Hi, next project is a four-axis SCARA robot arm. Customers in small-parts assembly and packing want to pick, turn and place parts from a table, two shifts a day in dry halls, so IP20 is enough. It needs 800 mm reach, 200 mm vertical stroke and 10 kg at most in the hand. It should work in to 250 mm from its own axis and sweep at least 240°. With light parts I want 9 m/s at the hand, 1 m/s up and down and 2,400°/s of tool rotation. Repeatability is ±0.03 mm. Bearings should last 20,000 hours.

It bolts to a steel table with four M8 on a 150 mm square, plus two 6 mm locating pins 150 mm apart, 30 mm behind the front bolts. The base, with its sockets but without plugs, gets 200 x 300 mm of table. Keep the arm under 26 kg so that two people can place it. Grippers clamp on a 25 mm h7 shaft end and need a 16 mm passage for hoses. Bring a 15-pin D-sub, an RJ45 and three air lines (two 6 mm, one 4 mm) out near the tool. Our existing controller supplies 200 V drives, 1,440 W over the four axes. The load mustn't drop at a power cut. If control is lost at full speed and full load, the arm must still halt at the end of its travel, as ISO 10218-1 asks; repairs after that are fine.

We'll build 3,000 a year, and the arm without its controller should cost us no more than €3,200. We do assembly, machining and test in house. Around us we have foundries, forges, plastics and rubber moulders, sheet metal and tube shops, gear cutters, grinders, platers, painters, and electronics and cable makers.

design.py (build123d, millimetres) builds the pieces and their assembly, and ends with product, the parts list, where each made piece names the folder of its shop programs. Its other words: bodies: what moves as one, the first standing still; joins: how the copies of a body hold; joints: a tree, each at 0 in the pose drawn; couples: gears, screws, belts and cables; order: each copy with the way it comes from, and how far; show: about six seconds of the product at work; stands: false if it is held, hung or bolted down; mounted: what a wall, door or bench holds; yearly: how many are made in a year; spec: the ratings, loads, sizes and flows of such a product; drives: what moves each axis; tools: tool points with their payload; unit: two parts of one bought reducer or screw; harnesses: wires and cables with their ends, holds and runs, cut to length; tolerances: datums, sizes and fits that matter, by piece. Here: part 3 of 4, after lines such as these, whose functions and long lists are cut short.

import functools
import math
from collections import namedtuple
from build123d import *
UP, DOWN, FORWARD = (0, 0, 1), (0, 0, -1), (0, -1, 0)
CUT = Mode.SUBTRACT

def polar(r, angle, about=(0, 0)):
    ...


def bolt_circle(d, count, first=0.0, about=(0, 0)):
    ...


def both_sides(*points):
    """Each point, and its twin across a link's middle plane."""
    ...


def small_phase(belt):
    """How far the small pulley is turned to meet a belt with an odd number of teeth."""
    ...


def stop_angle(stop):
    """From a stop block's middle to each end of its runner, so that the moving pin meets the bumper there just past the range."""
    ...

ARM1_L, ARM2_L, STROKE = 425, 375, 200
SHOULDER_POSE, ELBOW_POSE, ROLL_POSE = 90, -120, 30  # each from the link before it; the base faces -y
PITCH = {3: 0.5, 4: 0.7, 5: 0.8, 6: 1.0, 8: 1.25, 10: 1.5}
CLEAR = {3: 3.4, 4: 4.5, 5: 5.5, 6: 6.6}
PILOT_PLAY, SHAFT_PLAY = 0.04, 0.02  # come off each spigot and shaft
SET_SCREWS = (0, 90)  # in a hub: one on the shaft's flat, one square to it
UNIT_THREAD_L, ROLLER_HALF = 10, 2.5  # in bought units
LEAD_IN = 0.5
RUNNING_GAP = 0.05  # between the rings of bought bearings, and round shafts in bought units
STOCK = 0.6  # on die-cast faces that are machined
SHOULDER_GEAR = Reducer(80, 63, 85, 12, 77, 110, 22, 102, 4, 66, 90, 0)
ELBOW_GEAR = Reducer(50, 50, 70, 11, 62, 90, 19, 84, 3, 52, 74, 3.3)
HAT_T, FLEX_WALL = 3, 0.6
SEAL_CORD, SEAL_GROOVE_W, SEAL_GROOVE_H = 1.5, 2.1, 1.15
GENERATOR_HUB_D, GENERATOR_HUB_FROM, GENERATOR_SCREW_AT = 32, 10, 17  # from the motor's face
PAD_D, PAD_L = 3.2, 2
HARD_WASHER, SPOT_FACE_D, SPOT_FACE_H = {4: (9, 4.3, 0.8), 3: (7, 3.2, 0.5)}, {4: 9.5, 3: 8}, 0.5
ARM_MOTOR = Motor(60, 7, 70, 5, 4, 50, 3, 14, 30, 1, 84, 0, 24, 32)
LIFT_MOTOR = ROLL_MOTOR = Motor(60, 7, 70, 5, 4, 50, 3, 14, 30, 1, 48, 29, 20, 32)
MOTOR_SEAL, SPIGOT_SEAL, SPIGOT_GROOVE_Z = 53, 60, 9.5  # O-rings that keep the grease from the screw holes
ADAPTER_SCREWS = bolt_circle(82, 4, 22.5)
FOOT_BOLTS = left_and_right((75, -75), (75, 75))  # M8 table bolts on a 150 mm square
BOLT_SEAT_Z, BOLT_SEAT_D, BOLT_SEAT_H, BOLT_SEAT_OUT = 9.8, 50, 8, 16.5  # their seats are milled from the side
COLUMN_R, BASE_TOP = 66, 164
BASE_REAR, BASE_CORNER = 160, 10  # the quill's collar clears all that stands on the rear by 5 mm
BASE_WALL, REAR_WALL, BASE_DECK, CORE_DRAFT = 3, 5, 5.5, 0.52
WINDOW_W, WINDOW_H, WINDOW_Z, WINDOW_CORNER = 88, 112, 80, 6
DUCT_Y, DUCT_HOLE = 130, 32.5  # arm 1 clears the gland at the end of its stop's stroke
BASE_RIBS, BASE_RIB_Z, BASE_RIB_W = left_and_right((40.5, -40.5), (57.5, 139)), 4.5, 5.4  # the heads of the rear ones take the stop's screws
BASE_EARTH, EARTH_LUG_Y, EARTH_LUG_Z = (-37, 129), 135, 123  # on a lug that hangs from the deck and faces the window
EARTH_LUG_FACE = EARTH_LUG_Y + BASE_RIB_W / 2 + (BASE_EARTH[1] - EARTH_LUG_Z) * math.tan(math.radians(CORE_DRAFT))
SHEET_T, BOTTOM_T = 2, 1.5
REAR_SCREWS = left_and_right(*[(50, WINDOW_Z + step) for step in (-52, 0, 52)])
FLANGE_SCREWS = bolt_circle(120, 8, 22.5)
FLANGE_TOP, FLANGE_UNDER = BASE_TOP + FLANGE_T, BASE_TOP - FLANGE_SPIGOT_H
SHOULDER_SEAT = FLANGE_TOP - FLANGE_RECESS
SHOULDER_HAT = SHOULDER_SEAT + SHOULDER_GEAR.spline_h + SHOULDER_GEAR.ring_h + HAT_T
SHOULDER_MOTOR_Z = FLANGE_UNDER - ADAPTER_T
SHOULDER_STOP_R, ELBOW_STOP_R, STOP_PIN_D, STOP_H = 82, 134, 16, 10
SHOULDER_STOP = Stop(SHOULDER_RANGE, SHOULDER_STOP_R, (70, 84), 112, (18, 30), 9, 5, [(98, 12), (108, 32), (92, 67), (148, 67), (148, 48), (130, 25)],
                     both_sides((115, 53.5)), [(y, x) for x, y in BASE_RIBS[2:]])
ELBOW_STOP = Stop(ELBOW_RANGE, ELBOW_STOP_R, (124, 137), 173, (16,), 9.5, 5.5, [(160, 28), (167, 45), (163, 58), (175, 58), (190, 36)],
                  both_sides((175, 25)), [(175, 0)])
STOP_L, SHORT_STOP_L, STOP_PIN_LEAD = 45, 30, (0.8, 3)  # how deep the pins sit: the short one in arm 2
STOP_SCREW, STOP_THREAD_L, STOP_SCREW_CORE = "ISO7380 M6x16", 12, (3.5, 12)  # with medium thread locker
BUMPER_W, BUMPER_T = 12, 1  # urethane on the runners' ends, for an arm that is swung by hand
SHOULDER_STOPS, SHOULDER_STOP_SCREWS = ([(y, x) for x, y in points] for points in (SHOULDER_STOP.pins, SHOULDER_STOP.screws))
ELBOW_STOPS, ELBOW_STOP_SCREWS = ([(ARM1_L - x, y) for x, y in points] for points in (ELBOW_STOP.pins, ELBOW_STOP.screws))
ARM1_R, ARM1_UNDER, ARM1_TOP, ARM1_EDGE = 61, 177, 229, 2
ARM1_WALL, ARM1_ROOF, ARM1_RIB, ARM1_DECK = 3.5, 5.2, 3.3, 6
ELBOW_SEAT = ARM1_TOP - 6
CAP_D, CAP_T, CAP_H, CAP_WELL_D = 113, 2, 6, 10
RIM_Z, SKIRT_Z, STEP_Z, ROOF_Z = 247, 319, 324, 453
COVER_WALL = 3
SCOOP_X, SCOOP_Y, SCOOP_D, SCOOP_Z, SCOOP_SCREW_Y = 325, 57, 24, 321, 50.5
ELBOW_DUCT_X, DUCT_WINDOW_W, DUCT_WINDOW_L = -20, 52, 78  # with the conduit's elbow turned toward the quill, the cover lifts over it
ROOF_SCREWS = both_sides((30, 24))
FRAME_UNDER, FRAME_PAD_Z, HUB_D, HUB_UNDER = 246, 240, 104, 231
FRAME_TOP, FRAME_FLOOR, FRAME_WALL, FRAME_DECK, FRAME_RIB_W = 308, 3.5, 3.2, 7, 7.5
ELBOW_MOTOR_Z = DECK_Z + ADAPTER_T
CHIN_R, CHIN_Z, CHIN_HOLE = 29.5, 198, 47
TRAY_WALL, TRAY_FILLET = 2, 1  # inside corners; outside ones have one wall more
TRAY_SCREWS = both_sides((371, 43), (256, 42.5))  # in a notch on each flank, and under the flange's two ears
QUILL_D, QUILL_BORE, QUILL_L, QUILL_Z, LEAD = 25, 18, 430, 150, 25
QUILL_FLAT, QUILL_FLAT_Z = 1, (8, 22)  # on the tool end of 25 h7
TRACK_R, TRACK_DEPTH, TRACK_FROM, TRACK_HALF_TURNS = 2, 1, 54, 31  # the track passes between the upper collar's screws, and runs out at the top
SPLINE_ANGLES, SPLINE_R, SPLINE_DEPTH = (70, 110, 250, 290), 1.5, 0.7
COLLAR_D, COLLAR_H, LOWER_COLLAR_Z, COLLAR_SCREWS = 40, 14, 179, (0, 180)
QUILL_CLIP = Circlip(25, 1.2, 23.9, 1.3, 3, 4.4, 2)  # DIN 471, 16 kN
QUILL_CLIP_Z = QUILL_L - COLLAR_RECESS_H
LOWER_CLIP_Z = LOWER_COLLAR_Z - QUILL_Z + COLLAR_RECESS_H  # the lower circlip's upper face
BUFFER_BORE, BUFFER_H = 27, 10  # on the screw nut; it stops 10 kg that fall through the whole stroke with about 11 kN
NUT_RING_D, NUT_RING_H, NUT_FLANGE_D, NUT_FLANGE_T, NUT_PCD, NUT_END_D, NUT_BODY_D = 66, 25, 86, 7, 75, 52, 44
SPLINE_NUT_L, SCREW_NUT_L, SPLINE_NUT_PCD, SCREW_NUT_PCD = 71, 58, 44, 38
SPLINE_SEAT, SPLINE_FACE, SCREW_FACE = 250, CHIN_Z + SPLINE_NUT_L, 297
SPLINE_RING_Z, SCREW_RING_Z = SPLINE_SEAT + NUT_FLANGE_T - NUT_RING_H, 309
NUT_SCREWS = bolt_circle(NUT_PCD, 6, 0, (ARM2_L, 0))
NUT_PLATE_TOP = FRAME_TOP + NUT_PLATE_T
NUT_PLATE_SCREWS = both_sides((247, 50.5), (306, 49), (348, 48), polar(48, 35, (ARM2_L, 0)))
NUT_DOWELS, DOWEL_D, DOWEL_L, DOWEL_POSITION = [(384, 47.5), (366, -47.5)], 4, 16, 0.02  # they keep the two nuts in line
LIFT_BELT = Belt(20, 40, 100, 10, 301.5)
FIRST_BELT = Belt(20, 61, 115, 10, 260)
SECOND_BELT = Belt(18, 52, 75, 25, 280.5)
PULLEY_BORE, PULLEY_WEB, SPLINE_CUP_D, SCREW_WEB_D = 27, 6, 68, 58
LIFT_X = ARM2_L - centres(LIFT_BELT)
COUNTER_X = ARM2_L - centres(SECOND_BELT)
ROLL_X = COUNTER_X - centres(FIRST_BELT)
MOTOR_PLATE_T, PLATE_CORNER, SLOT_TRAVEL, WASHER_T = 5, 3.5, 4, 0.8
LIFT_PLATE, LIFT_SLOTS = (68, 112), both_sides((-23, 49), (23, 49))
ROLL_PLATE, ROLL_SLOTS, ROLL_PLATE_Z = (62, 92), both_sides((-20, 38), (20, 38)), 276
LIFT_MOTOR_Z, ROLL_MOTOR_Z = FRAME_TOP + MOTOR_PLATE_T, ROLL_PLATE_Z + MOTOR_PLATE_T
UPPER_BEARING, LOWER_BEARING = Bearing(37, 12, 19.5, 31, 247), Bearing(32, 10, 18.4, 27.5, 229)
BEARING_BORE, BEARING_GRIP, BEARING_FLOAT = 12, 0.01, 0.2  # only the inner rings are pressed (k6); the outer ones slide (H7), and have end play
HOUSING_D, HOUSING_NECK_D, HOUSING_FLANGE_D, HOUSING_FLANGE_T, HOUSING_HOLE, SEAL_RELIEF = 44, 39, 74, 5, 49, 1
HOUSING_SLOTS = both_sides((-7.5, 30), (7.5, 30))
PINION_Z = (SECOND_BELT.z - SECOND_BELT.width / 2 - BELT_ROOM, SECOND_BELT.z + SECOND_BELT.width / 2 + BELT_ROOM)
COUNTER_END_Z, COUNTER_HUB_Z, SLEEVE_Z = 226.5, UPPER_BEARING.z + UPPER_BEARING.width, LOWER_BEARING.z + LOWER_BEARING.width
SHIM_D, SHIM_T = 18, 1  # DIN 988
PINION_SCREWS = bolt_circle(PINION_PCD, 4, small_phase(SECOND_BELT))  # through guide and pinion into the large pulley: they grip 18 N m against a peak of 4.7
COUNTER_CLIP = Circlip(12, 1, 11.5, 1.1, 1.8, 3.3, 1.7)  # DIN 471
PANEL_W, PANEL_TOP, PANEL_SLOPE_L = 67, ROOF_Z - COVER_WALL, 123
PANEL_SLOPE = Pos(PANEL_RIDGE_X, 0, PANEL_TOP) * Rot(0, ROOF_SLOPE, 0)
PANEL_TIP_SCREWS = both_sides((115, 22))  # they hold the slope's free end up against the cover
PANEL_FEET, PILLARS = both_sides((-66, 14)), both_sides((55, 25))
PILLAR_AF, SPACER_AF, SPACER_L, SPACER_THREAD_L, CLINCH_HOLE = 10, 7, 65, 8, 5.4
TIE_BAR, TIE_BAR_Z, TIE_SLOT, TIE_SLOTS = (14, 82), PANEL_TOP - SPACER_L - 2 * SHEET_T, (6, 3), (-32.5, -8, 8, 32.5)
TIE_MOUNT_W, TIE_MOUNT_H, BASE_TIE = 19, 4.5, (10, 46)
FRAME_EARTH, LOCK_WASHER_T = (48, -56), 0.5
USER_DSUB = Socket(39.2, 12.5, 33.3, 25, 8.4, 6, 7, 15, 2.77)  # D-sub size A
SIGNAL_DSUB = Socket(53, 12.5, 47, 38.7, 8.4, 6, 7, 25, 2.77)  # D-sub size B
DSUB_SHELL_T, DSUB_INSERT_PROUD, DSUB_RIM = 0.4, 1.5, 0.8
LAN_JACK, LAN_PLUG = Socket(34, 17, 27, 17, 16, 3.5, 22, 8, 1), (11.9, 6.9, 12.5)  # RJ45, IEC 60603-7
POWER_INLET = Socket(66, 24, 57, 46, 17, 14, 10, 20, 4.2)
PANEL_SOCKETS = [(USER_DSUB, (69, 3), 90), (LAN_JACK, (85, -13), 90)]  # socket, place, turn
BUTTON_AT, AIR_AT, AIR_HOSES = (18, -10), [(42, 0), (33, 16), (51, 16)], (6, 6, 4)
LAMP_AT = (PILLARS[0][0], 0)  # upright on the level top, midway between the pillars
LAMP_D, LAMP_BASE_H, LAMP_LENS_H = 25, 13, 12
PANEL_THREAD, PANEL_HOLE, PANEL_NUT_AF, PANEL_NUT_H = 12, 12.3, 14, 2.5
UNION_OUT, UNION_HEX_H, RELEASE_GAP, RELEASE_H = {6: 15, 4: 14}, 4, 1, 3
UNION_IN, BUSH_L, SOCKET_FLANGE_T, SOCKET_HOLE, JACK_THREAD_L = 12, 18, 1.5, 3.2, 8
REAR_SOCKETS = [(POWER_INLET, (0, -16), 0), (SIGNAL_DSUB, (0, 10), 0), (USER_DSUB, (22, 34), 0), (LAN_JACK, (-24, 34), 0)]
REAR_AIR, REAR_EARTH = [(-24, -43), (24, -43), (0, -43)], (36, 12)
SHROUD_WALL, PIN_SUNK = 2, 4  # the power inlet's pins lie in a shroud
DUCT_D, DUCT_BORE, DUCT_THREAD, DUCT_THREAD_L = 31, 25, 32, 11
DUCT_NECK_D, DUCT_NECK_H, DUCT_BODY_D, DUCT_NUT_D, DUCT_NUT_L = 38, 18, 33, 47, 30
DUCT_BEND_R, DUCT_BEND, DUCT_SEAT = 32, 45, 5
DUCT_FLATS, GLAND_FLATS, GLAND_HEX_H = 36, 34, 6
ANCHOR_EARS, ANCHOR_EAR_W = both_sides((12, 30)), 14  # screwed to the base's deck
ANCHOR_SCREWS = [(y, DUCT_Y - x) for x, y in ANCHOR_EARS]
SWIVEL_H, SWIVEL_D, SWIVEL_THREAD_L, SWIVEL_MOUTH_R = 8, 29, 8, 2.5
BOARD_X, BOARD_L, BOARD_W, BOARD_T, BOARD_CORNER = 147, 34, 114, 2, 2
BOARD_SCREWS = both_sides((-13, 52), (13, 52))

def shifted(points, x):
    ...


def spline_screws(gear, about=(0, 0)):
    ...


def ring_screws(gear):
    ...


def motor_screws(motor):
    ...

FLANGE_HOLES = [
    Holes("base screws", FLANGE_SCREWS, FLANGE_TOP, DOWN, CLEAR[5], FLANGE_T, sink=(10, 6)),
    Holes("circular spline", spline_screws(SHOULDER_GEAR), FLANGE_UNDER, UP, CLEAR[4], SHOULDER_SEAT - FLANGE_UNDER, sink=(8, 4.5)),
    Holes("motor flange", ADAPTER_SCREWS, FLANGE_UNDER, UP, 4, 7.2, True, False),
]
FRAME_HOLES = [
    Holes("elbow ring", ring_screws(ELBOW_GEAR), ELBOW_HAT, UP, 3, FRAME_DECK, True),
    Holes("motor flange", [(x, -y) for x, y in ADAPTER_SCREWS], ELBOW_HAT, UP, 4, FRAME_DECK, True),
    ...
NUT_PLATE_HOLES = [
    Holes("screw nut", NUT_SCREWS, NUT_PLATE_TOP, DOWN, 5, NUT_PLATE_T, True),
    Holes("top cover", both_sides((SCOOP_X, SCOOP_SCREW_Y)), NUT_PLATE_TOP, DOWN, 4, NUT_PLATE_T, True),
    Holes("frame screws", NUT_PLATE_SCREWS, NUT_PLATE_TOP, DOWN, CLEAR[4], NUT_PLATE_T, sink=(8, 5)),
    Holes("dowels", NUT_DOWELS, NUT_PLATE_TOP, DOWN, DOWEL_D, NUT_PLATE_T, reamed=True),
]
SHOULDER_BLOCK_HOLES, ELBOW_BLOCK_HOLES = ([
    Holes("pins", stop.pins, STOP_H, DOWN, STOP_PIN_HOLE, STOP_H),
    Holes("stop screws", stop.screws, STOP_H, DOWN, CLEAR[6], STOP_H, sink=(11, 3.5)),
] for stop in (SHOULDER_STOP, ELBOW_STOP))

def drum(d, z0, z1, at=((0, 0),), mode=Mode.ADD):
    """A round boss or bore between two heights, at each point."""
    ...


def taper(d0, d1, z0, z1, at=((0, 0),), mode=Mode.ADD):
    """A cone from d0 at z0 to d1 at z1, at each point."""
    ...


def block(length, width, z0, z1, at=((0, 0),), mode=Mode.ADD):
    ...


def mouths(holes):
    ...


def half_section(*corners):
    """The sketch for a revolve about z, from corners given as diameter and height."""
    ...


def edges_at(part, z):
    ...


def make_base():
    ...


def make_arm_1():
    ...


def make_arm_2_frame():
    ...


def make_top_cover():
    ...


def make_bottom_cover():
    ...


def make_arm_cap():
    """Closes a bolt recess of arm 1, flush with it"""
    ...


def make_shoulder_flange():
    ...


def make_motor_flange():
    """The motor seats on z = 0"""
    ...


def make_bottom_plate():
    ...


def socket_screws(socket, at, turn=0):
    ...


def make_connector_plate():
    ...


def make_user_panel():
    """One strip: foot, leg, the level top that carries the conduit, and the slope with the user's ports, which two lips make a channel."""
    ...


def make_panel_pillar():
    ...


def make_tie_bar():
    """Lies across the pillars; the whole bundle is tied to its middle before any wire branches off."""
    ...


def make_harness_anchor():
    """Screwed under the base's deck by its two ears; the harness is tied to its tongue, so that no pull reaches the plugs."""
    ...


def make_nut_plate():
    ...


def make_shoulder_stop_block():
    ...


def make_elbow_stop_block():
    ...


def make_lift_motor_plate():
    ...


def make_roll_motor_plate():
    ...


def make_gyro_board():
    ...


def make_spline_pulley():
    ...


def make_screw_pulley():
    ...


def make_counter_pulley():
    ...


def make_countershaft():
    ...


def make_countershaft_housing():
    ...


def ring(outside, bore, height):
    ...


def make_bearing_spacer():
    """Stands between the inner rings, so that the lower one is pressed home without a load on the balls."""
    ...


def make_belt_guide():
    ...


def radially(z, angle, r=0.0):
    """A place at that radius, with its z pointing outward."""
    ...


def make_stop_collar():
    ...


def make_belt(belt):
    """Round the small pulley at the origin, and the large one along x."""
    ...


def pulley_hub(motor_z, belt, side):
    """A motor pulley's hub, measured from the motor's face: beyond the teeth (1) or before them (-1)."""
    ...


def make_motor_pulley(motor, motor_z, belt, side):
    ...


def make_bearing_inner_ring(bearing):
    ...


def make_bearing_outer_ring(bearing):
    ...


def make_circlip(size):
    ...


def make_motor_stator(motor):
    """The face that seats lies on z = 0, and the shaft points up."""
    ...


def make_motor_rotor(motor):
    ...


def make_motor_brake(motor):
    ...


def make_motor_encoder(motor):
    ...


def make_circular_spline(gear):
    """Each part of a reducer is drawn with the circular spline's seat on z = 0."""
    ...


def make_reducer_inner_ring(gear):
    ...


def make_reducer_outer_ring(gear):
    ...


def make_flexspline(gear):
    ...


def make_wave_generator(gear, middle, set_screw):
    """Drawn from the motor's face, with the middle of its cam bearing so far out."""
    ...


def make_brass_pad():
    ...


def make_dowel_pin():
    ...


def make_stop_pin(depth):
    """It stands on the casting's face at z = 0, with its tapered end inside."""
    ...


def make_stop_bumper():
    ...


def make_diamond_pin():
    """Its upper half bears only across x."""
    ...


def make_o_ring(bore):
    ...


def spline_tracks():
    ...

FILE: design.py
def make_quill():
    track_at = QUILL_D / 2 + TRACK_R - TRACK_DEPTH
    with BuildPart() as half_turn:
        with BuildLine():
            Helix(LEAD, LEAD / 2, track_at)
        with BuildSketch(Plane.XZ):
            with Locations((track_at, 0)):
                Circle(TRACK_R)
        sweep(is_frenet=True)
    with BuildPart() as quill:
        add(ring(QUILL_D - SHAFT_PLAY, QUILL_BORE, QUILL_L))
        chamfer(edges_at(quill, 0) + edges_at(quill, QUILL_L), LEAD_IN)
        with Locations(*[Location((0, 0, TRACK_FROM + k * LEAD / 2), (0, 0, 180 * k)) for k in range(TRACK_HALF_TURNS)]):
            add(half_turn.part, mode=CUT)
        drum(2 * SPLINE_R, 0, QUILL_L, spline_tracks(), CUT)
        for groove_z in (QUILL_CLIP_Z, LOWER_CLIP_Z - QUILL_CLIP.groove_w):
            add(Pos(0, 0, groove_z) * ring(COLLAR_D, QUILL_CLIP.groove_d, QUILL_CLIP.groove_w), mode=CUT)
        block(2 * QUILL_FLAT, QUILL_D, *QUILL_FLAT_Z, [(-QUILL_D / 2, 0)], CUT)
    return quill.part


def ball_rows(ring_z, gap):
    """The line between a nut and its support bearing's outer ring; the two ball rows go with the nut."""
    d = NUT_END_D - PILOT_PLAY + 2 * gap
    return [corner for z in (ring_z + 6, ring_z + NUT_RING_H - 6) for corner in ((d, z - ROLLER_HALF), (d + 2 * ROLLER_HALF, z), (d, z + ROLLER_HALF))]

def make_nut_bearing(ring_z, seat_z, hole):
    bore, top = NUT_END_D - PILOT_PLAY + 2 * RUNNING_GAP, ring_z + NUT_RING_H
    with BuildPart() as outer:
        drum(NUT_RING_D - PILOT_PLAY, ring_z, top)
        drum(NUT_FLANGE_D, seat_z, seat_z + NUT_FLANGE_T)
        revolve(half_section((0, ring_z), (bore, ring_z), *ball_rows(ring_z, RUNNING_GAP), (bore, top), (0, top)), mode=CUT)
        drum(hole, seat_z, seat_z + NUT_FLANGE_T, bolt_circle(NUT_PCD, 6), CUT)
    return outer.part


def make_spline_nut():
    bore, end, step = QUILL_D + RUNNING_GAP, NUT_END_D - PILOT_PLAY, SPLINE_RING_Z - 2
    with BuildPart() as nut:
        revolve(half_section((bore, CHIN_Z), (NUT_BODY_D, CHIN_Z), (NUT_BODY_D, step), (end, step), *ball_rows(SPLINE_RING_Z, 0), (end, SPLINE_FACE), (bore, SPLINE_FACE)))
        drum(2 * SPLINE_R - RUNNING_GAP, CHIN_Z + 8, SPLINE_FACE - 8, spline_tracks())
        drum(5, SPLINE_FACE - UNIT_THREAD_L, SPLINE_FACE, bolt_circle(SPLINE_NUT_PCD, 6), CUT)
    return nut.part


def make_screw_nut():
    bore, end, step, top = QUILL_D + 4 * RUNNING_GAP, NUT_END_D - PILOT_PLAY, SCREW_RING_Z + NUT_RING_H + 2, SCREW_FACE + SCREW_NUT_L
    with BuildPart() as nut:
        revolve(half_section((bore, SCREW_FACE), (end, SCREW_FACE), *ball_rows(SCREW_RING_Z, 0), (end, step), (NUT_BODY_D, step), (NUT_BODY_D, top), (bore, top)))
        drum(6, SCREW_FACE, SCREW_FACE + UNIT_THREAD_L, bolt_circle(SCREW_NUT_PCD, 6), CUT)
    return nut.part


# ---------------------------------------------------------------- bought fittings; the panel's outer face lies on z = 0


def hexagon(across_flats, z0, z1, mode=Mode.ADD):
    with BuildSketch(Plane.XY.offset(z0)) as sketch:
        RegularPolygon(across_flats / 2, 6, major_radius=False)
    extrude(sketch.sketch, amount=z1 - z0, mode=mode)


def make_conduit_nut():
    """The cap nut that grips the conduit."""
    with BuildPart() as nut:
        revolve(half_section((DUCT_BORE, 0), (DUCT_NUT_D - 5, 0), (DUCT_NUT_D, 2.5), (DUCT_NUT_D, DUCT_NUT_L - 7), (DUCT_BODY_D, DUCT_NUT_L),
                             (DUCT_D, DUCT_NUT_L), (DUCT_D, DUCT_SEAT), (DUCT_BORE, DUCT_SEAT)))
        drum(10, 0, DUCT_NUT_L, bolt_circle(DUCT_NUT_D + 8.4, 8, 22.5), CUT)
    return nut.part


def make_conduit_gland():
    """The conduit snaps into it; it is no wider than its swivel, which leaves arm 1 the stroke of its stop."""
    neck = DUCT_NECK_H + GLAND_HEX_H
    with BuildPart() as gland:
        drum(DUCT_THREAD, DUCT_NECK_H - SWIVEL_THREAD_L, DUCT_NECK_H)
        hexagon(GLAND_FLATS, DUCT_NECK_H, neck)
        drum(DUCT_NECK_D, 0, neck, mode=Mode.INTERSECT)
        drum(DUCT_NECK_D, neck, neck + DUCT_NUT_L)
        chamfer(edges_at(gland, neck + DUCT_NUT_L), (DUCT_NECK_D - DUCT_BODY_D) / 2)
        drum(DUCT_BORE, 0, neck + DUCT_SEAT, mode=CUT)
        drum(DUCT_D, neck + DUCT_SEAT, neck + DUCT_NUT_L, mode=CUT)
    return gland.part


def swivel_race(gap):
    """The line between the swivel's two parts; the balls go with the turning one."""
    d = SWIVEL_D + 2 * gap
    return [(DUCT_BORE, 1 - gap), (d, 1 - gap), (d, 2.5), (d + 4, 4.5), (d, 6.5), (d, SWIVEL_H - gap), (DUCT_NECK_D, SWIVEL_H - gap)]


def make_swivel_body():
    with BuildPart() as body:
        revolve(half_section(*swivel_race(RUNNING_GAP), (DUCT_NECK_D, 0), (DUCT_THREAD, 0), (DUCT_THREAD, -DUCT_THREAD_L), (DUCT_BORE, -DUCT_THREAD_L)))
        fillet(edges_at(body, -DUCT_THREAD_L).sort_by(SortBy.RADIUS)[0], SWIVEL_MOUTH_R)
        block(2 * DUCT_NECK_D, DUCT_FLATS, -DUCT_THREAD_L, SWIVEL_H, mode=Mode.INTERSECT)
    return body.part


def make_swivel_ring():
    floor = DUCT_NECK_H - SWIVEL_THREAD_L - 0.5
    with BuildPart() as turning:
        revolve(half_section(*swivel_race(0), (DUCT_NECK_D, DUCT_NECK_H), (DUCT_THREAD, DUCT_NECK_H), (DUCT_THREAD, floor), (DUCT_BORE, floor)))
    return turning.part


def make_conduit_elbow():
    bend = Axis((DUCT_BEND_R, 0, DUCT_NECK_H), (0, 1, 0))
    with BuildPart() as elbow:
        drum(DUCT_THREAD, DUCT_NECK_H - SWIVEL_THREAD_L, DUCT_NECK_H)
        drum(DUCT_BORE, 0, DUCT_NECK_H, mode=CUT)
        with BuildSketch(Plane.XY.offset(DUCT_NECK_H)):
            Circle(DUCT_BODY_D / 2)
            Circle(DUCT_BORE / 2, mode=CUT)
        revolve(axis=bend, revolution_arc=DUCT_BEND)
        # Ribs along the bend's back and flanks
        with BuildSketch(Plane(along_elbow(DUCT_BEND / 8))):
            with PolarLocations(DUCT_BODY_D / 2, 5, 90, 225):
                Rectangle(5, 4)
        revolve(axis=bend, revolution_arc=DUCT_BEND * 5 / 8)
        add(along_elbow(DUCT_BEND) * make_conduit_nut())
    return elbow.part


def along_elbow(angle):
    return Pos(DUCT_BEND_R, 0, DUCT_NECK_H) * Rot(0, angle, 0) * Pos(-DUCT_BEND_R, 0)


def make_lock_nut(thread, across_flats, height):
    with BuildPart() as nut:
        hexagon(across_flats, 0, height)
        drum(thread, 0, height, mode=CUT)
    return nut.part


def make_air_union(hose):
    with BuildPart() as union:
        drum(PANEL_THREAD, -UNION_IN, 0)
        hexagon(PANEL_NUT_AF, 0, UNION_HEX_H)
        drum(hose + 6, UNION_HEX_H, UNION_OUT[hose])
        drum(hose - 1.5, -UNION_IN, UNION_OUT[hose], mode=CUT)
        drum(hose, 3, UNION_OUT[hose], mode=CUT)
        add(make_release_ring(hose), mode=CUT)
    return union.part


def make_release_ring(hose):
    with BuildPart() as collar:
        mouth = UNION_OUT[hose]
        revolve(half_section((hose, mouth - 5), (hose + 3.5, mouth - 5), (hose + 3.5, mouth - 3), (hose + 2, mouth - 3), (hose + 2, mouth + RELEASE_GAP),
                             (hose + 6, mouth + RELEASE_GAP), (hose + 6, mouth + RELEASE_H), (hose, mouth + RELEASE_H)))
        chamfer(edges_at(collar, mouth + RELEASE_H), LEAD_IN)
    return collar.part


def make_lamp_body():
    with BuildPart() as lamp:
        drum(PANEL_THREAD, -BUSH_L, 0)
        drum(LAMP_D, 0, LAMP_BASE_H)
    return lamp.part


def make_lamp_lens():
    with BuildPart() as lens:
        drum(LAMP_D, LAMP_BASE_H, LAMP_BASE_H + LAMP_LENS_H)
        fillet(edges_at(lens, LAMP_BASE_H + LAMP_LENS_H), LAMP_D / 2 - 1)
    return lens.part


def make_brake_button():
    with BuildPart() as button:
        drum(PANEL_THREAD, -BUSH_L, 0)
        taper(15, 13, 0, 1.5)
        drum(9, 1.5, 3.5)
    return button.part


def socket_outline(socket, z, inset=0.0):
    with BuildSketch(Plane.XY.offset(z)) as outline:
        Trapezoid(socket.body_l, socket.body_w, 80 if socket in (USER_DSUB, SIGNAL_DSUB) else 90)
        fillet(outline.vertices(), 1.5)
        if inset:
            offset(amount=-inset)
    return outline.sketch


def socket_pins(socket):
    rows = ((socket.pins + 1) // 2, socket.pin_pitch / 2), (socket.pins // 2, -socket.pin_pitch / 2)
    return [((k - (n - 1) / 2) * socket.pin_pitch, -y) for n, y in rows for k in range(n)]


def insulator_body(socket, mode=Mode.ADD):
    """A D-sub's moulded body; its rim is caught between the two plates of the shell's flange."""
    extrude(socket_outline(socket, 0, DSUB_SHELL_T), amount=socket.height, mode=mode)
    extrude(socket_outline(socket, DSUB_SHELL_T, -DSUB_RIM), amount=SOCKET_FLANGE_T - 2 * DSUB_SHELL_T, mode=mode)


def make_socket_insulator(socket):
    with BuildPart() as insulator:
        insulator_body(socket)
        drum(socket.pin_pitch / 2.5, 1, socket.height, socket_pins(socket), CUT)
    return insulator.part


def make_socket(socket):
    """A flanged socket; a D-sub has its tapered shell, and the power inlet has pins, as IEC 60204-1 asks of the load's side."""
    with BuildPart() as part:
        with BuildSketch():
            RectangleRounded(socket.flange_l, socket.flange_w, 1.5)
        extrude(amount=SOCKET_FLANGE_T)
        extrude(socket_outline(socket, -socket.depth), amount=socket.depth + socket.height)
        drum(CLEAR[3], 0, SOCKET_FLANGE_T, socket_screws(socket, (0, 0)), CUT)
        if socket is LAN_JACK:
            for mouth, floor in ((socket.height, socket.height - LAN_PLUG[2]), (-socket.depth, LAN_PLUG[2] - socket.depth)):
                block(*LAN_PLUG[:2], mouth, floor, [(0, LAN_PLUG[1] / 4)], CUT)
                block(LAN_PLUG[0] / 2, LAN_PLUG[1], mouth, floor, [(0, -LAN_PLUG[1] / 4)], CUT)
        elif socket is POWER_INLET:
            block(socket.body_l - 2 * SHROUD_WALL, socket.body_w - 2 * SHROUD_WALL, SOCKET_FLANGE_T, socket.height, mode=CUT)
            drum(socket.pin_pitch / 2.5, SOCKET_FLANGE_T, socket.height - PIN_SUNK, socket_pins(socket))
        else:
            split(bisect_by=Plane.XY.offset(socket.height - DSUB_INSERT_PROUD), keep=Keep.BOTTOM)
            insulator_body(socket, CUT)
    return part.part


def make_jack_post():
    with BuildPart() as post:
        hexagon(4.75, 0, 5)
        drum(3, -JACK_THREAD_L, 0)
        drum(2.4, 1, 5, mode=CUT)
    return post.part


def make_panel_spacer():
    with BuildPart() as spacer:
        hexagon(SPACER_AF, 0, SPACER_L)
        drum(4, -SPACER_THREAD_L, 0)
        drum(4, SPACER_L - SPACER_THREAD_L, SPACER_L, mode=CUT)
    return spacer.part


def make_tie_mount():
    """The bundle lies along x."""
    with BuildPart() as mount:
        block(TIE_MOUNT_W, TIE_MOUNT_W, 0, 1.5)
        block(9, 6, 0, TIE_MOUNT_H)
        block(4.5, 6, 1.5, TIE_MOUNT_H - 1.2, mode=CUT)
    return mount.part


def make_clinch_nut():
    with BuildPart() as nut:
        drum(7.9, 0, 2)
        drum(CLINCH_HOLE, -0.9, 0)
        drum(4, -0.9, 2, mode=CUT)
    return nut.part


@functools.cache
def make_screw(name):
    """A standard screw by its name: the face under the head lies on z = 0, and the shank points down."""
    standard, size = name.split(" M")
    d, length = map(int, size.split("x"))
    with BuildPart() as screw:
        drum(d, -length, 0)
        chamfer(edges_at(screw, -length), min(0.12 * d, 0.6))
        if standard == "ISO4762":
            drum({3: 5.5, 4: 7, 5: 8.5, 6: 10, 8: 13, 10: 16}[d], 0, d)
            chamfer(edges_at(screw, d), d / 10)
            hexagon({3: 2.5, 4: 3, 5: 4, 6: 5, 8: 6, 10: 8}[d], 0.45 * d, d, CUT)
        elif standard == "ISO7380":
            head, key = {3: (5.7, 2), 4: (7.6, 2.5), 6: (10.5, 4)}[d]
            with BuildSketch(Plane.XZ):
                with BuildLine():
                    Polyline((0.39 * d, 0.55 * d), (0, 0.55 * d), (0, 0), (head / 2, 0), (head / 2, 0.08 * d))
                    RadiusArc((head / 2, 0.08 * d), (0.39 * d, 0.55 * d), -d)
                make_face()
            revolve()
            hexagon(key, 0.22 * d, 0.55 * d, CUT)
        else:
            hexagon(d / 2, -0.39 * length, 0, CUT)
    return screw.part


def make_table_bolt():
    """It is drawn as far as the foot's sole: what goes on into the user's table is left off"""
    with BuildPart() as bolt:
        add(make_screw("ISO4762 M8x25"))
        split(bisect_by=Plane.XY.offset(-BOLT_SEAT_Z))
    return bolt.part


# ---------------------------------------------------------------- places

FLIP = Rot(180, 0, 0)
ARM1 = Rot(0, 0, SHOULDER_POSE - 90)
ARM2 = ARM1 * Pos(ARM1_L, 0) * Rot(0, 0, ELBOW_POSE)
NOSE, COUNTER = ARM2 * Pos(ARM2_L, 0), ARM2 * Pos(COUNTER_X, 0)
QUILL = NOSE * Rot(0, 0, ROLL_POSE)
SHOULDER_IN, SHOULDER_OUT = Pos(0, 0, SHOULDER_SEAT), ARM1 * Pos(0, 0, SHOULDER_SEAT)
ELBOW_IN, ELBOW_OUT = ARM1 * Pos(ARM1_L, 0, ELBOW_SEAT), ARM2 * Pos(0, 0, ELBOW_SEAT)
SHOULDER_MOTOR = Pos(0, 0, SHOULDER_MOTOR_Z) * Rot(0, 0, 180)
ELBOW_MOTOR = ARM2 * Pos(0, 0, ELBOW_MOTOR_Z) * FLIP
LIFT = ARM2 * Pos(LIFT_X, 0, LIFT_MOTOR_Z) * Rot(0, 0, 90) * FLIP
ROLL = ARM2 * Pos(ROLL_X, 0, ROLL_MOTOR_Z) * Rot(0, 0, -90) * FLIP
SHOULDER_CAM = SHOULDER_SEAT + SHOULDER_GEAR.spline_h / 2 - SHOULDER_MOTOR_Z
ELBOW_CAM = ELBOW_MOTOR_Z - ELBOW_SEAT - ELBOW_GEAR.spline_h / 2
COLLARS = [QUILL * Pos(0, 0, LOWER_COLLAR_Z + COLLAR_H) * FLIP, QUILL * Pos(0, 0, QUILL_Z + QUILL_L - COLLAR_H)]
QUILL_CLIPS = [QUILL * Pos(0, 0, QUILL_Z + QUILL_CLIP_Z) * Rot(0, 0, 160), QUILL * Pos(0, 0, QUILL_Z + LOWER_CLIP_Z) * FLIP * Rot(0, 0, 160)]
CAPS = [ARM1 * Pos(0, 0, ARM1_TOP - CAP_H), ARM1 * Pos(ARM1_L, 0, ARM1_UNDER + CAP_H) * FLIP]
SHOULDER_BLOCK, ELBOW_BLOCK = Pos(0, 0, BASE_TOP) * Rot(0, 0, 90), ARM1 * Pos(ARM1_L, 0, ARM1_TOP) * Rot(0, 0, 180)
BUMPERS = [place * Rot(0, 0, side * stop_angle(stop)) * Pos(stop.runner[1] - BUMPER_W / 2, side * BUMPER_T / 2)
           for place, stop in ((SHOULDER_BLOCK, SHOULDER_STOP), (ELBOW_BLOCK, ELBOW_STOP)) for side in (1, -1)]
BLOCK_PINS = [Pos(*at, BASE_TOP) for at in SHOULDER_STOPS] + [ARM1 * Pos(*at, ARM1_TOP) for at in ELBOW_STOPS]
STOP_SCREWS = [place * Pos(*at, STOP_H - holes[1].sink[1]) for place, holes in ((SHOULDER_BLOCK, SHOULDER_BLOCK_HOLES), (ELBOW_BLOCK, ELBOW_BLOCK_HOLES)) for at in holes[1].at]
STRIKERS = [ARM1 * Pos(SHOULDER_STOP_R, 0, ARM1_UNDER) * FLIP, ARM2 * Pos(ELBOW_STOP_R, 0, FRAME_HOLES[2].face) * FLIP]
DOWELS = [ARM2 * Plane((*at, FRAME_TOP - DOWEL_L / 2), x_dir=Vector(*NUT_DOWELS[0]) - Vector(*NUT_DOWELS[1]), z_dir=UP).location for at in NUT_DOWELS]
BOARD = ARM2 * Pos(BOARD_X, 0, FRAME_TOP)
SLOPE = ARM2 * PANEL_SLOPE
REAR = Plane((0, BASE_REAR + SHEET_T, WINDOW_Z), x_dir=(-1, 0, 0), z_dir=(0, 1, 0)).location
REAR_POWER, REAR_SIGNAL, REAR_USER, REAR_LAN = (REAR * Pos(*at) * Rot(0, 0, turn) for _, at, turn in REAR_SOCKETS)
PANEL_USER, PANEL_LAN = (SLOPE * Pos(*at) * Rot(0, 0, turn) for _, at, turn in PANEL_SOCKETS)
UNIONS = [(REAR * Pos(*rear), SLOPE * Pos(*top) * Rot(0, 0, 30)) for rear, top in zip(REAR_AIR, AIR_AT)]  # both ends of each air line
LAMP, BUTTON = ARM2 * Pos(*LAMP_AT, PANEL_TOP), SLOPE * Pos(*BUTTON_AT)
GLAND = Pos(0, DUCT_Y, BASE_TOP)
DUCT_FOOT = (ARM2 * Pos(ELBOW_DUCT_X, 0, PANEL_TOP)).position
DUCT_ELBOW = Pos(DUCT_FOOT) * Rot(0, 0, math.degrees(math.atan2(DUCT_Y - DUCT_FOOT.Y, -DUCT_FOOT.X)))  # it looks at the gland
SWIVELS = [DUCT_ELBOW, GLAND]
TIE_MOUNT = Pos(BASE_WALL - COLUMN_R, BASE_TIE[0], -STOCK) * Rot(0, CORE_DRAFT, 0) * radially(BASE_TIE[1], 0)
BEHIND = Pos(0, 0, -SHEET_T) * FLIP  # a panel's inner face
WALL_EARTH = Pos(BASE_EARTH[0], EARTH_LUG_FACE, BASE_EARTH[1]) * Rot(-90, 0, 0)
EARTHS = [REAR * Pos(*REAR_EARTH) * BEHIND, ARM2 * Pos(*FRAME_EARTH, FRAME_TOP), WALL_EARTH, *[ARM2 * Pos(*at, FRAME_TOP + SHEET_T) for at in PANEL_FEET]]
ON_EARTHS = [place * Pos(0, 0, LOCK_WASHER_T) for place in EARTHS]
ANCHOR = GLAND * Pos(0, 0, -BASE_DECK) * Rot(0, 0, -90) * FLIP


def from_above(place, points, z):
    return [place * Pos(x, y, z) for x, y in points]


def from_below(place, points, z):
    return [place * Pos(x, y, z) * FLIP for x, y in points]


def hub_screws(place, motor, z, length, pad=0):
    """A hub's two set screws, each with its tip on the motor's shaft, or on a pad."""
    return [place * radially(z, angle, motor.shaft / 2 + lift + length) for angle, lift in zip(SET_SCREWS, (-motor.flat, pad))]


def seal_places(gear):
    sunk = SEAL_GROOVE_H / 2
    return Pos(0, 0, sunk), Pos(0, 0, gear.spline_h + gear.ring_h + HAT_T - sunk)


SLOT_SEATS = (from_above(ARM2, shifted(ROLL_SLOTS, ROLL_X), ROLL_MOTOR_Z) + from_above(ARM2, shifted(LIFT_SLOTS, LIFT_X), LIFT_MOTOR_Z)
              + from_below(COUNTER, HOUSING_SLOTS, FRAME_PAD_Z - HOUSING_FLANGE_T))
SCOOP_SEATS = from_above(ARM2, both_sides((SCOOP_X, SCOOP_SCREW_Y)), SCOOP_Z)
ON_WASHERS = [place * Pos(0, 0, WASHER_T) for place in SLOT_SEATS + SCOOP_SEATS]
SHOULDER_SPOTS = from_above(ARM1, ring_screws(SHOULDER_GEAR), SHOULDER_HAT + ARM1_DECK - SPOT_FACE_H)
ELBOW_SPOTS = from_below(ELBOW_IN, spline_screws(ELBOW_GEAR), SPOT_FACE_H - ARM1_DECK)
CLINCH_NUTS = from_below(ARM2, ROOF_SCREWS, PANEL_TOP - SHEET_T) + from_below(SLOPE, PANEL_TIP_SCREWS, -SHEET_T) + from_above(ANCHOR, ANCHOR_EARS, BOTTOM_T)

# Each kind of screw: its standard, the body that it goes with, and its places.
# All take medium thread locker, but for the earth screws and those that bear on plastics or the board.
SCREWS = {
    "Shoulder flange screw": ("ISO4762 M5x12", "base", from_above(Location(), FLANGE_SCREWS, FLANGE_TOP - FLANGE_HOLES[0].sink[1])),
    "Shoulder spline screw": ("ISO4762 M4x25", "base", from_below(Location(), spline_screws(SHOULDER_GEAR), FLANGE_UNDER + FLANGE_HOLES[1].sink[1])),
    "Shoulder motor screw": ("ISO4762 M5x14", "base", from_below(SHOULDER_MOTOR, motor_screws(ARM_MOTOR), -ARM_MOTOR.flange_t)),
    "Shoulder adapter screw": ("ISO4762 M4x14", "base", from_below(Location(), ADAPTER_SCREWS, SHOULDER_MOTOR_Z)),
    "Shoulder set screw": ("ISO4026 M5x8", "shoulder rotor", hub_screws(SHOULDER_MOTOR, ARM_MOTOR, GENERATOR_SCREW_AT, 8, PAD_L)),
    "Connector plate screw": ("ISO7380 M4x8", "base", from_above(REAR, [(x, z - WINDOW_Z) for x, z in REAR_SCREWS], 0)),
    "Rear socket screw": ("ISO7380 M3x8", "base", from_above(REAR_LAN, socket_screws(LAN_JACK, (0, 0)), SOCKET_FLANGE_T)),
    "Plate earth screw": ("ISO7380 M4x8", "base", [REAR * Pos(*REAR_EARTH)]),
    "Base earth screw": ("ISO7380 M4x8", "base", [ON_EARTHS[2]]),
    "Anchor screw": ("ISO4762 M4x10", "base", from_above(Location(), ANCHOR_SCREWS, BASE_TOP)),
    "Bottom plate screw": ("ISO7380 M3x6", "base", from_below(Location(), BASE_RIBS, BASE_RIB_Z - BOTTOM_T)),
    "Shoulder ring screw": ("ISO4762 M4x16", "arm 1", [place * Pos(0, 0, HARD_WASHER[4][2]) for place in SHOULDER_SPOTS]),
    "Elbow spline screw": ("ISO4762 M3x25", "arm 1", [place * Pos(0, 0, HARD_WASHER[3][2]) for place in ELBOW_SPOTS]),
    "Arm cap screw": ("ISO7380 M4x8", "arm 1", [cap * Pos(0, 0, CAP_T) for cap in CAPS]),
    "Elbow ring screw": ("ISO4762 M3x25", "arm 2", from_below(ELBOW_OUT, ring_screws(ELBOW_GEAR), ELBOW_GEAR.spline_h + ELBOW_GEAR.head_sink)),
    "Elbow motor screw": ("ISO4762 M5x14", "arm 2", from_below(ELBOW_MOTOR, motor_screws(ARM_MOTOR), -ARM_MOTOR.flange_t)),
    "Elbow adapter screw": ("ISO4762 M4x14", "arm 2", from_below(ELBOW_MOTOR, ADAPTER_SCREWS, 0)),
    "Elbow set screw": ("ISO4026 M4x8", "elbow rotor", hub_screws(ELBOW_MOTOR, ARM_MOTOR, GENERATOR_SCREW_AT, 8, PAD_L)),
    "Spline bearing screw": ("ISO4762 M5x16", "arm 2", from_below(ARM2, NUT_SCREWS, FRAME_PAD_Z)),  # 4 N m, on the frame's bare, milled pad
    "Screw bearing screw": ("ISO4762 M5x16", "arm 2", from_above(ARM2, NUT_SCREWS, NUT_PLATE_TOP + NUT_FLANGE_T)),
    "Nut plate screw": ("ISO4762 M4x12", "arm 2", from_above(ARM2, NUT_PLATE_SCREWS, NUT_PLATE_TOP - NUT_PLATE_HOLES[2].sink[1])),
    "Spline pulley screw": ("ISO4762 M5x14", "spline nut", from_above(QUILL, bolt_circle(SPLINE_NUT_PCD, 6), SPLINE_FACE + PULLEY_WEB)),
    "Screw pulley screw": ("ISO4762 M6x14", "screw nut", from_below(NOSE, bolt_circle(SCREW_NUT_PCD, 6), SCREW_FACE - PULLEY_WEB)),
    "Roll plate screw": ("ISO4762 M4x12", "arm 2", ON_WASHERS[:4]),
    "Lift plate screw": ("ISO4762 M4x12", "arm 2", ON_WASHERS[4:8]),
    "Countershaft housing screw": ("ISO4762 M4x14", "arm 2", ON_WASHERS[8:12]),
    "Lift motor screw": ("ISO4762 M5x12", "arm 2", from_below(LIFT, motor_screws(LIFT_MOTOR), -LIFT_MOTOR.flange_t)),
    "Roll motor screw": ("ISO4762 M5x12", "arm 2", from_below(ROLL, motor_screws(ROLL_MOTOR), -ROLL_MOTOR.flange_t)),
    "Lift set screw": ("ISO4026 M4x5", "lift rotor", hub_screws(LIFT, LIFT_MOTOR, sum(pulley_hub(LIFT_MOTOR_Z, LIFT_BELT, 1)) / 2, 5)),
    "Roll set screw": ("ISO4026 M4x5", "roll rotor", hub_screws(ROLL, ROLL_MOTOR, sum(pulley_hub(ROLL_MOTOR_Z, FIRST_BELT, -1)) / 2, 5)),
    "Belt guide screw": ("ISO4762 M3x35", "countershaft", from_above(COUNTER, PINION_SCREWS, PINION_Z[1] + BOTTOM_T)),
    "Collar set screw": ("ISO4026 M5x6", "quill", [collar * radially(COLLAR_H / 2, angle, QUILL_D / 2 + 6) for collar in COLLARS for angle in COLLAR_SCREWS]),
    "Board screw": ("ISO7380 M3x6", "arm 2", from_above(BOARD, BOARD_SCREWS, BOARD_T)),
    "Arm earth screw": ("ISO7380 M4x8", "arm 2", [ON_EARTHS[1]]),
    "Pillar stud": ("ISO4026 M5x16", "arm 2", from_above(ARM2, PILLARS, ROLL_PLATE_Z + 7)),
    "Panel screw": ("ISO7380 M4x8", "arm 2", ON_EARTHS[3:] + from_above(ARM2, PILLARS, PANEL_TOP)),
    "Panel socket screw": ("ISO7380 M3x8", "arm 2", from_above(PANEL_LAN, socket_screws(LAN_JACK, (0, 0)), SOCKET_FLANGE_T)),
    "Top cover screw": ("ISO7380 M4x8", "arm 2", from_above(ARM2, ROOF_SCREWS, ROOF_Z) + from_above(SLOPE, PANEL_TIP_SCREWS, COVER_WALL)),
    "Scoop screw": ("ISO4762 M4x10", "arm 2", ON_WASHERS[12:]),
    "Bottom cover screw": ("ISO4762 M3x6", "arm 2", from_below(ARM2, TRAY_SCREWS, FRAME_PAD_Z - TRAY_WALL)),
}


def screws(name):
    standard, _, places = SCREWS[name]
    return each(places, make_screw(standard))


def each(places, piece):
    return [place * piece for place in places]


if __name__ == "__main__":
    assembly = Compound(children=[
        Location() * make_base(),  # Base-1
        Pos(0, 0, BASE_RIB_Z - BOTTOM_T) * make_bottom_plate(),  # Bottom plate-1
        REAR * Pos(0, 0, -SHEET_T) * make_connector_plate(),  # Connector plate-1
        Location() * make_shoulder_flange(),  # Shoulder flange-1
        ARM1 * make_arm_1(),  # Arm 1-1
        *each(CAPS, make_arm_cap()),  # Arm cap
        *each(SHOULDER_SPOTS, ring(*HARD_WASHER[4])),  # Shoulder washer
        *each(ELBOW_SPOTS, ring(*HARD_WASHER[3])),  # Elbow washer
        ARM2 * make_arm_2_frame(),  # Arm 2 frame-1
        ARM2 * make_top_cover(),  # Top cover-1
        ARM2 * make_bottom_cover(),  # Bottom cover-1

        SHOULDER_BLOCK * make_shoulder_stop_block(),  # Shoulder stop block-1
        ELBOW_BLOCK * make_elbow_stop_block(),  # Elbow stop block-1
        *each([*BLOCK_PINS, STRIKERS[0]], make_stop_pin(STOP_L)),  # Stop pin
        STRIKERS[1] * make_stop_pin(SHORT_STOP_L),  # Short stop pin-1
        *each(STOP_SCREWS, make_screw(STOP_SCREW)),  # Stop screw
        *each(BUMPERS, make_stop_bumper()),  # Stop bumper
        *each([SHOULDER_MOTOR, ELBOW_MOTOR], make_motor_flange()),  # Motor flange
        *each([motor * Pos(0, 0, SEAL_GROOVE_H / 2) for motor in (SHOULDER_MOTOR, ELBOW_MOTOR)], make_o_ring(MOTOR_SEAL)),  # Motor O-ring
        *each([motor * Pos(0, 0, SPIGOT_GROOVE_Z + SEAL_GROOVE_W / 2) for motor in (SHOULDER_MOTOR, ELBOW_MOTOR)], make_o_ring(SPIGOT_SEAL)),  # Spigot O-ring
        *each([SHOULDER_MOTOR, ELBOW_MOTOR], make_motor_stator(ARM_MOTOR)),  # Arm motor stator
        *each([SHOULDER_MOTOR, ELBOW_MOTOR], make_motor_rotor(ARM_MOTOR)),  # Arm motor rotor
        *each([SHOULDER_MOTOR, ELBOW_MOTOR], make_motor_encoder(ARM_MOTOR)),  # Arm motor encoder
        *each([motor * radially(GENERATOR_SCREW_AT, SET_SCREWS[1], ARM_MOTOR.shaft / 2) for motor in (SHOULDER_MOTOR, ELBOW_MOTOR)], make_brass_pad()),  # Brass pad
        SHOULDER_MOTOR * make_wave_generator(SHOULDER_GEAR, SHOULDER_CAM, 5),  # Shoulder wave generator-1
        SHOULDER_IN * make_circular_spline(SHOULDER_GEAR),  # Shoulder circular spline-1
        SHOULDER_IN * make_reducer_inner_ring(SHOULDER_GEAR),  # Shoulder bearing inner ring-1
        SHOULDER_OUT * make_reducer_outer_ring(SHOULDER_GEAR),  # Shoulder bearing outer ring-1
        SHOULDER_OUT * make_flexspline(SHOULDER_GEAR),  # Shoulder flexspline-1
        SHOULDER_IN * seal_places(SHOULDER_GEAR)[0] * make_o_ring(SHOULDER_GEAR.spline_seal),  # Shoulder lower O-ring-1
        SHOULDER_OUT * seal_places(SHOULDER_GEAR)[1] * make_o_ring(SHOULDER_GEAR.hat_seal),  # Shoulder upper O-ring-1
        ELBOW_MOTOR * make_wave_generator(ELBOW_GEAR, ELBOW_CAM, 4),  # Elbow wave generator-1
        ELBOW_IN * make_circular_spline(ELBOW_GEAR),  # Elbow circular spline-1
        ELBOW_IN * make_reducer_inner_ring(ELBOW_GEAR),  # Elbow bearing inner ring-1
        ELBOW_OUT * make_reducer_outer_ring(ELBOW_GEAR),  # Elbow bearing outer ring-1
        ELBOW_OUT * make_flexspline(ELBOW_GEAR),  # Elbow flexspline-1
        ELBOW_IN * seal_places(ELBOW_GEAR)[0] * make_o_ring(ELBOW_GEAR.spline_seal),  # Elbow lower O-ring-1
        ELBOW_OUT * seal_places(ELBOW_GEAR)[1] * make_o_ring(ELBOW_GEAR.hat_seal),  # Elbow upper O-ring-1
        QUILL * Pos(0, 0, QUILL_Z) * make_quill(),  # Quill-1
        *each(COLLARS, make_stop_collar()),  # Stop collar
        *each(QUILL_CLIPS, make_circlip(QUILL_CLIP)),  # Quill circlip
        NOSE * Pos(0, 0, SCREW_FACE + SCREW_NUT_L) * ring(NUT_BODY_D, BUFFER_BORE, BUFFER_H),  # Lift buffer-1
        QUILL * make_spline_nut(),  # Spline nut-1
        NOSE * make_nut_bearing(SPLINE_RING_Z, SPLINE_SEAT, 5),  # Spline nut bearing-1
        NOSE * make_screw_nut(),  # Ball screw nut-1
        NOSE * make_nut_bearing(SCREW_RING_Z, NUT_PLATE_TOP, CLEAR[5]),  # Screw nut bearing-1
        ARM2 * make_nut_plate(),  # Nut plate-1
        DOWELS[0] * make_dowel_pin(),  # Dowel pin-1
        DOWELS[1] * make_diamond_pin(),  # Diamond pin-1
        QUILL * make_spline_pulley(),  # Spline pulley-1
        NOSE * make_screw_pulley(),  # Screw pulley-1
        ARM2 * Pos(LIFT_X, 0, FRAME_TOP) * make_lift_motor_plate(),  # Lift motor plate-1
        LIFT * make_motor_stator(LIFT_MOTOR),  # Lift motor stator-1
        LIFT * make_motor_rotor(LIFT_MOTOR),  # Lift motor rotor-1
        LIFT * make_motor_brake(LIFT_MOTOR),  # Lift motor brake-1
        LIFT * make_motor_encoder(LIFT_MOTOR),  # Lift motor encoder-1
        LIFT * make_motor_pulley(LIFT_MOTOR, LIFT_MOTOR_Z, LIFT_BELT, 1),  # Lift motor pulley-1
        ARM2 * Pos(LIFT_X, 0, LIFT_BELT.z - LIFT_BELT.width / 2) * make_belt(LIFT_BELT),  # Lift belt-1
        ARM2 * Pos(ROLL_X, 0, ROLL_PLATE_Z) * make_roll_motor_plate(),  # Roll motor plate-1
        ROLL * make_motor_stator(ROLL_MOTOR),  # Roll motor stator-1
        ROLL * make_motor_rotor(ROLL_MOTOR),  # Roll motor rotor-1
        ROLL * make_motor_brake(ROLL_MOTOR),  # Roll motor brake-1
        ROLL * make_motor_encoder(ROLL_MOTOR),  # Roll motor encoder-1
        ROLL * make_motor_pulley(ROLL_MOTOR, ROLL_MOTOR_Z, FIRST_BELT, -1),  # Roll motor pulley-1
        ARM2 * Pos(ROLL_X, 0, FIRST_BELT.z - FIRST_BELT.width / 2) * make_belt(FIRST_BELT),  # First roll belt-1
        COUNTER * Pos(0, 0, SECOND_BELT.z - SECOND_BELT.width / 2) * make_belt(SECOND_BELT),  # Second roll belt-1
        COUNTER * make_countershaft_housing(),  # Countershaft housing-1
        COUNTER * Pos(0, 0, LOWER_BEARING.z) * make_bearing_outer_ring(LOWER_BEARING),  # Countershaft bearing outer ring-1
        COUNTER * Pos(0, 0, LOWER_BEARING.z) * make_bearing_inner_ring(LOWER_BEARING),  # Countershaft bearing inner ring-1
        COUNTER * Pos(0, 0, UPPER_BEARING.z) * make_bearing_outer_ring(UPPER_BEARING),  # Pinion bearing outer ring-1
        COUNTER * Pos(0, 0, UPPER_BEARING.z) * make_bearing_inner_ring(UPPER_BEARING),  # Pinion bearing inner ring-1
        COUNTER * Pos(0, 0, SLEEVE_Z) * make_bearing_spacer(),  # Bearing spacer-1
        COUNTER * Rot(0, 0, small_phase(SECOND_BELT)) * make_countershaft(),  # Countershaft-1
        COUNTER * make_counter_pulley(),  # Counter pulley-1
        COUNTER * Pos(0, 0, COUNTER_HUB_Z) * ring(SHIM_D, BEARING_BORE + 0.1, SHIM_T),  # Shim ring-1
        COUNTER * Pos(0, 0, LOWER_BEARING.z - COUNTER_CLIP.groove_w) * make_circlip(COUNTER_CLIP),  # Circlip-1
        COUNTER * Pos(0, 0, PINION_Z[1]) * make_belt_guide(),  # Belt guide-1
        *each(SLOT_SEATS, ring(9, 4.3, WASHER_T)),  # Slot washer
        *each(SCOOP_SEATS, ring(9, 4.3, WASHER_T)),  # Cover washer
        *each(EARTHS, ring(8, 4.3, LOCK_WASHER_T)),  # Earth lock washer
        ON_EARTHS[0] * make_lock_nut(4, 7, 3.2),  # Earth nut-1
        BOARD * make_gyro_board(),  # Gyro board-1
        *each(from_above(ARM2, PILLARS, ROLL_PLATE_Z), make_panel_pillar()),  # Panel pillar
        ARM2 * Pos(PILLARS[0][0], 0, TIE_BAR_Z) * make_tie_bar(),  # Tie bar-1
        *each(from_above(ARM2, PILLARS, TIE_BAR_Z + SHEET_T), make_panel_spacer()),  # Panel spacer
        TIE_MOUNT * make_tie_mount(),  # Tie mount-1
        ARM2 * make_user_panel(),  # User panel-1
        *each(CLINCH_NUTS, make_clinch_nut()),  # Clinch nut
        GLAND * make_conduit_gland(),  # Conduit gland-1
        ANCHOR * make_harness_anchor(),  # Harness anchor-1
        *each(SWIVELS, make_swivel_body()),  # Swivel body
        *each(SWIVELS, make_swivel_ring()),  # Swivel ring
        DUCT_ELBOW * make_conduit_elbow(),  # Conduit elbow-1
        *each([ANCHOR * Pos(0, 0, BOTTOM_T) * Rot(0, 0, 30), ARM2 * Pos(ELBOW_DUCT_X, 0, PANEL_TOP) * Rot(0, 0, 30) * BEHIND], make_lock_nut(DUCT_THREAD, DUCT_FLATS, 4)),  # Conduit lock nut
        REAR_POWER * make_socket(POWER_INLET),  # Power socket-1
        REAR_SIGNAL * make_socket(SIGNAL_DSUB),  # Signal socket-1
        REAR_SIGNAL * make_socket_insulator(SIGNAL_DSUB),  # Signal socket insulator-1
        *each([REAR_USER, PANEL_USER], make_socket(USER_DSUB)),  # User socket
        *each([REAR_USER, PANEL_USER], make_socket_insulator(USER_DSUB)),  # User socket insulator
        *each([REAR_LAN, PANEL_LAN], make_socket(LAN_JACK)),  # Network socket
        *each([post for place, socket in ((REAR_SIGNAL, SIGNAL_DSUB), (REAR_USER, USER_DSUB), (PANEL_USER, USER_DSUB), (REAR_POWER, POWER_INLET))
               for post in from_above(place, socket_screws(socket, (0, 0)), SOCKET_FLANGE_T)], make_jack_post()),  # Jack post
        *each([place * Pos(*at) * Rot(0, 0, turn + 90) * BEHIND for place, sockets in ((REAR, REAR_SOCKETS), (SLOPE, PANEL_SOCKETS))
               for socket, middle, turn in sockets for at in socket_screws(socket, middle, turn)], make_lock_nut(3, 5.5, 2.4)),  # Socket nut
        *each([*UNIONS[0], *UNIONS[1]], make_air_union(6)),  # Air union 6
        *each(UNIONS[2], make_air_union(4)),  # Air union 4
        *each(UNIONS[0], make_release_ring(6)),  # Grey release ring
        *each(UNIONS[1], make_release_ring(6)),  # Blue release ring
        *each(UNIONS[2], make_release_ring(4)),  # Small release ring
        LAMP * make_lamp_body(),  # Lamp-1
        LAMP * make_lamp_lens(),  # Lamp lens-1
        BUTTON * make_brake_button(),  # Brake release button-1
        *each([place * BEHIND for places in (*zip(*UNIONS), (LAMP, BUTTON)) for place in places], make_lock_nut(PANEL_THREAD, PANEL_NUT_AF, PANEL_NUT_H)),  # Panel nut
        *each(from_above(Location(), FOOT_BOLTS, BOLT_SEAT_Z), make_table_bolt()),  # Table bolt
        *screws("Shoulder flange screw"),  # Shoulder flange screw
        *screws("Shoulder spline screw"),  # Shoulder spline screw
        *screws("Shoulder motor screw"),  # Shoulder motor screw
        *screws("Shoulder adapter screw"),  # Shoulder adapter screw
        *screws("Shoulder set screw"),  # Shoulder set screw
        *screws("Connector plate screw"),  # Connector plate screw
        *screws("Rear socket screw"),  # Rear socket screw
        *screws("Plate earth screw"),  # Plate earth screw
        *screws("Base earth screw"),  # Base earth screw
        *screws("Anchor screw"),  # Anchor screw
        *screws("Bottom plate screw"),  # Bottom plate screw
        *screws("Shoulder ring screw"),  # Shoulder ring screw
        *screws("Elbow spline screw"),  # Elbow spline screw
        *screws("Arm cap screw"),  # Arm cap screw
        *screws("Elbow ring screw"),  # Elbow ring screw
        *screws("Elbow motor screw"),  # Elbow motor screw
        *screws("Elbow adapter screw"),  # Elbow adapter screw
        *screws("Elbow set screw"),  # Elbow set screw
        *screws("Spline bearing screw"),  # Spline bearing screw
        *screws("Screw bearing screw"),  # Screw bearing screw
        *screws("Nut plate screw"),  # Nut plate screw
        *screws("Spline pulley screw"),  # Spline pulley screw
        *screws("Screw pulley screw"),  # Screw pulley screw
        *screws("Roll plate screw"),  # Roll plate screw
        *screws("Lift plate screw"),  # Lift plate screw
        *screws("Countershaft housing screw"),  # Countershaft housing screw
        *screws("Lift motor screw"),  # Lift motor screw
        *screws("Roll motor screw"),  # Roll motor screw
        *screws("Lift set screw"),  # Lift set screw
        *screws("Roll set screw"),  # Roll set screw
        *screws("Belt guide screw"),  # Belt guide screw
        *screws("Collar set screw"),  # Collar set screw
        *screws("Board screw"),  # Board screw
        *screws("Arm earth screw"),  # Arm earth screw
        *screws("Pillar stud"),  # Pillar stud
        *screws("Panel screw"),  # Panel screw
        *screws("Panel socket screw"),  # Panel socket screw
        *screws("Top cover screw"),  # Top cover screw
        *screws("Scoop screw"),  # Scoop screw
        *screws("Bottom cover screw"),  # Bottom cover screw
    ])


# ---------------------------------------------------------------- product


def made(folder, material, finish, threads=()):
    return {"folder": folder, "material": material, "finish": finish, **({"threads": list(threads)} if threads else {})}


def bought(name, material, finish, grams, threads=(), **more):
    return {"bought": name, "material": material, "finish": finish, "grams": grams, **({"threads": list(threads)} if threads else {}), **more}


def tapped(table):
    return [{"male": False, "d": h.d, "pitch": PITCH[h.d], "from": list(mouth), "to": list(Vector(mouth) + Vector(h.way) * h.depth)} for h in table if h.tapped for mouth in mouths(h)]


def threads(d, z0, z1, at=((0, 0),), pitch=None, male=False):
    return [{"male": male, "d": d, "pitch": pitch or PITCH[d], "from": [x, y, z0], "to": [x, y, z1]} for x, y in at]


def cross_threads(d, z, angles, bore, outside):
    return [{"male": False, "d": d, "pitch": PITCH[d], "from": [*polar(outside / 2, angle), z], "to": [*polar(bore / 2, angle), z]} for angle in angles]


def copies(name, *numbers):
    """Copies by their numbers; without numbers, all screws of that name."""
    return [f"{name}-{n}" for n in numbers or range(1, len(SCREWS[name][2]) + 1)]


def ones(*names):
    return [f"{name}-1" for name in names]


def screws_on(body):
    return [copy for name, (_, on, _) in SCREWS.items() if on == body for copy in copies(name)]


def spot(place, *xyz):
    return [round(v, 3) for v in (place * Pos(*xyz)).position]


def way(place, *xyz):
    return [round(v, 5) for v in ((place * Pos(*xyz)).position - place.position).normalized()]


def put(what, side=UP, travel=60, **more):
    return {"put": [what] if isinstance(what, str) else what, "from": list(side), "travel": travel, **more}


def drive_in(name, *numbers, travel=30):
    """The steps that put in screws of one name, those that point the same way together."""
    by_way = {}
    for n, place in enumerate(SCREWS[name][2], 1):
        if n in numbers or not numbers:
            by_way.setdefault(tuple(way(place, 0, 0, 1)), []).append(f"{name}-{n}")
    return [put(group, side, travel) for side, group in by_way.items()]


def dowelled(seat_z, dowel_z):
    """The dowel holes are placed from the joint face and the nut's seat."""
    x, y = NUT_DOWELS[0]
    return {"general": "ISO 2768-mK", "datums": [[x, y - DOWEL_D, FRAME_TOP], [ARM2_L + NUT_RING_D / 2, 0, seat_z]],
            "features": [{"at": [*at, dowel_z], "size": "H7", "position": DOWEL_POSITION} for at in NUT_DOWELS]}


def o_ring(bore):
    return {"bought": f"ORING {bore}x{SEAL_CORD}", "material": "rubber NBR"}
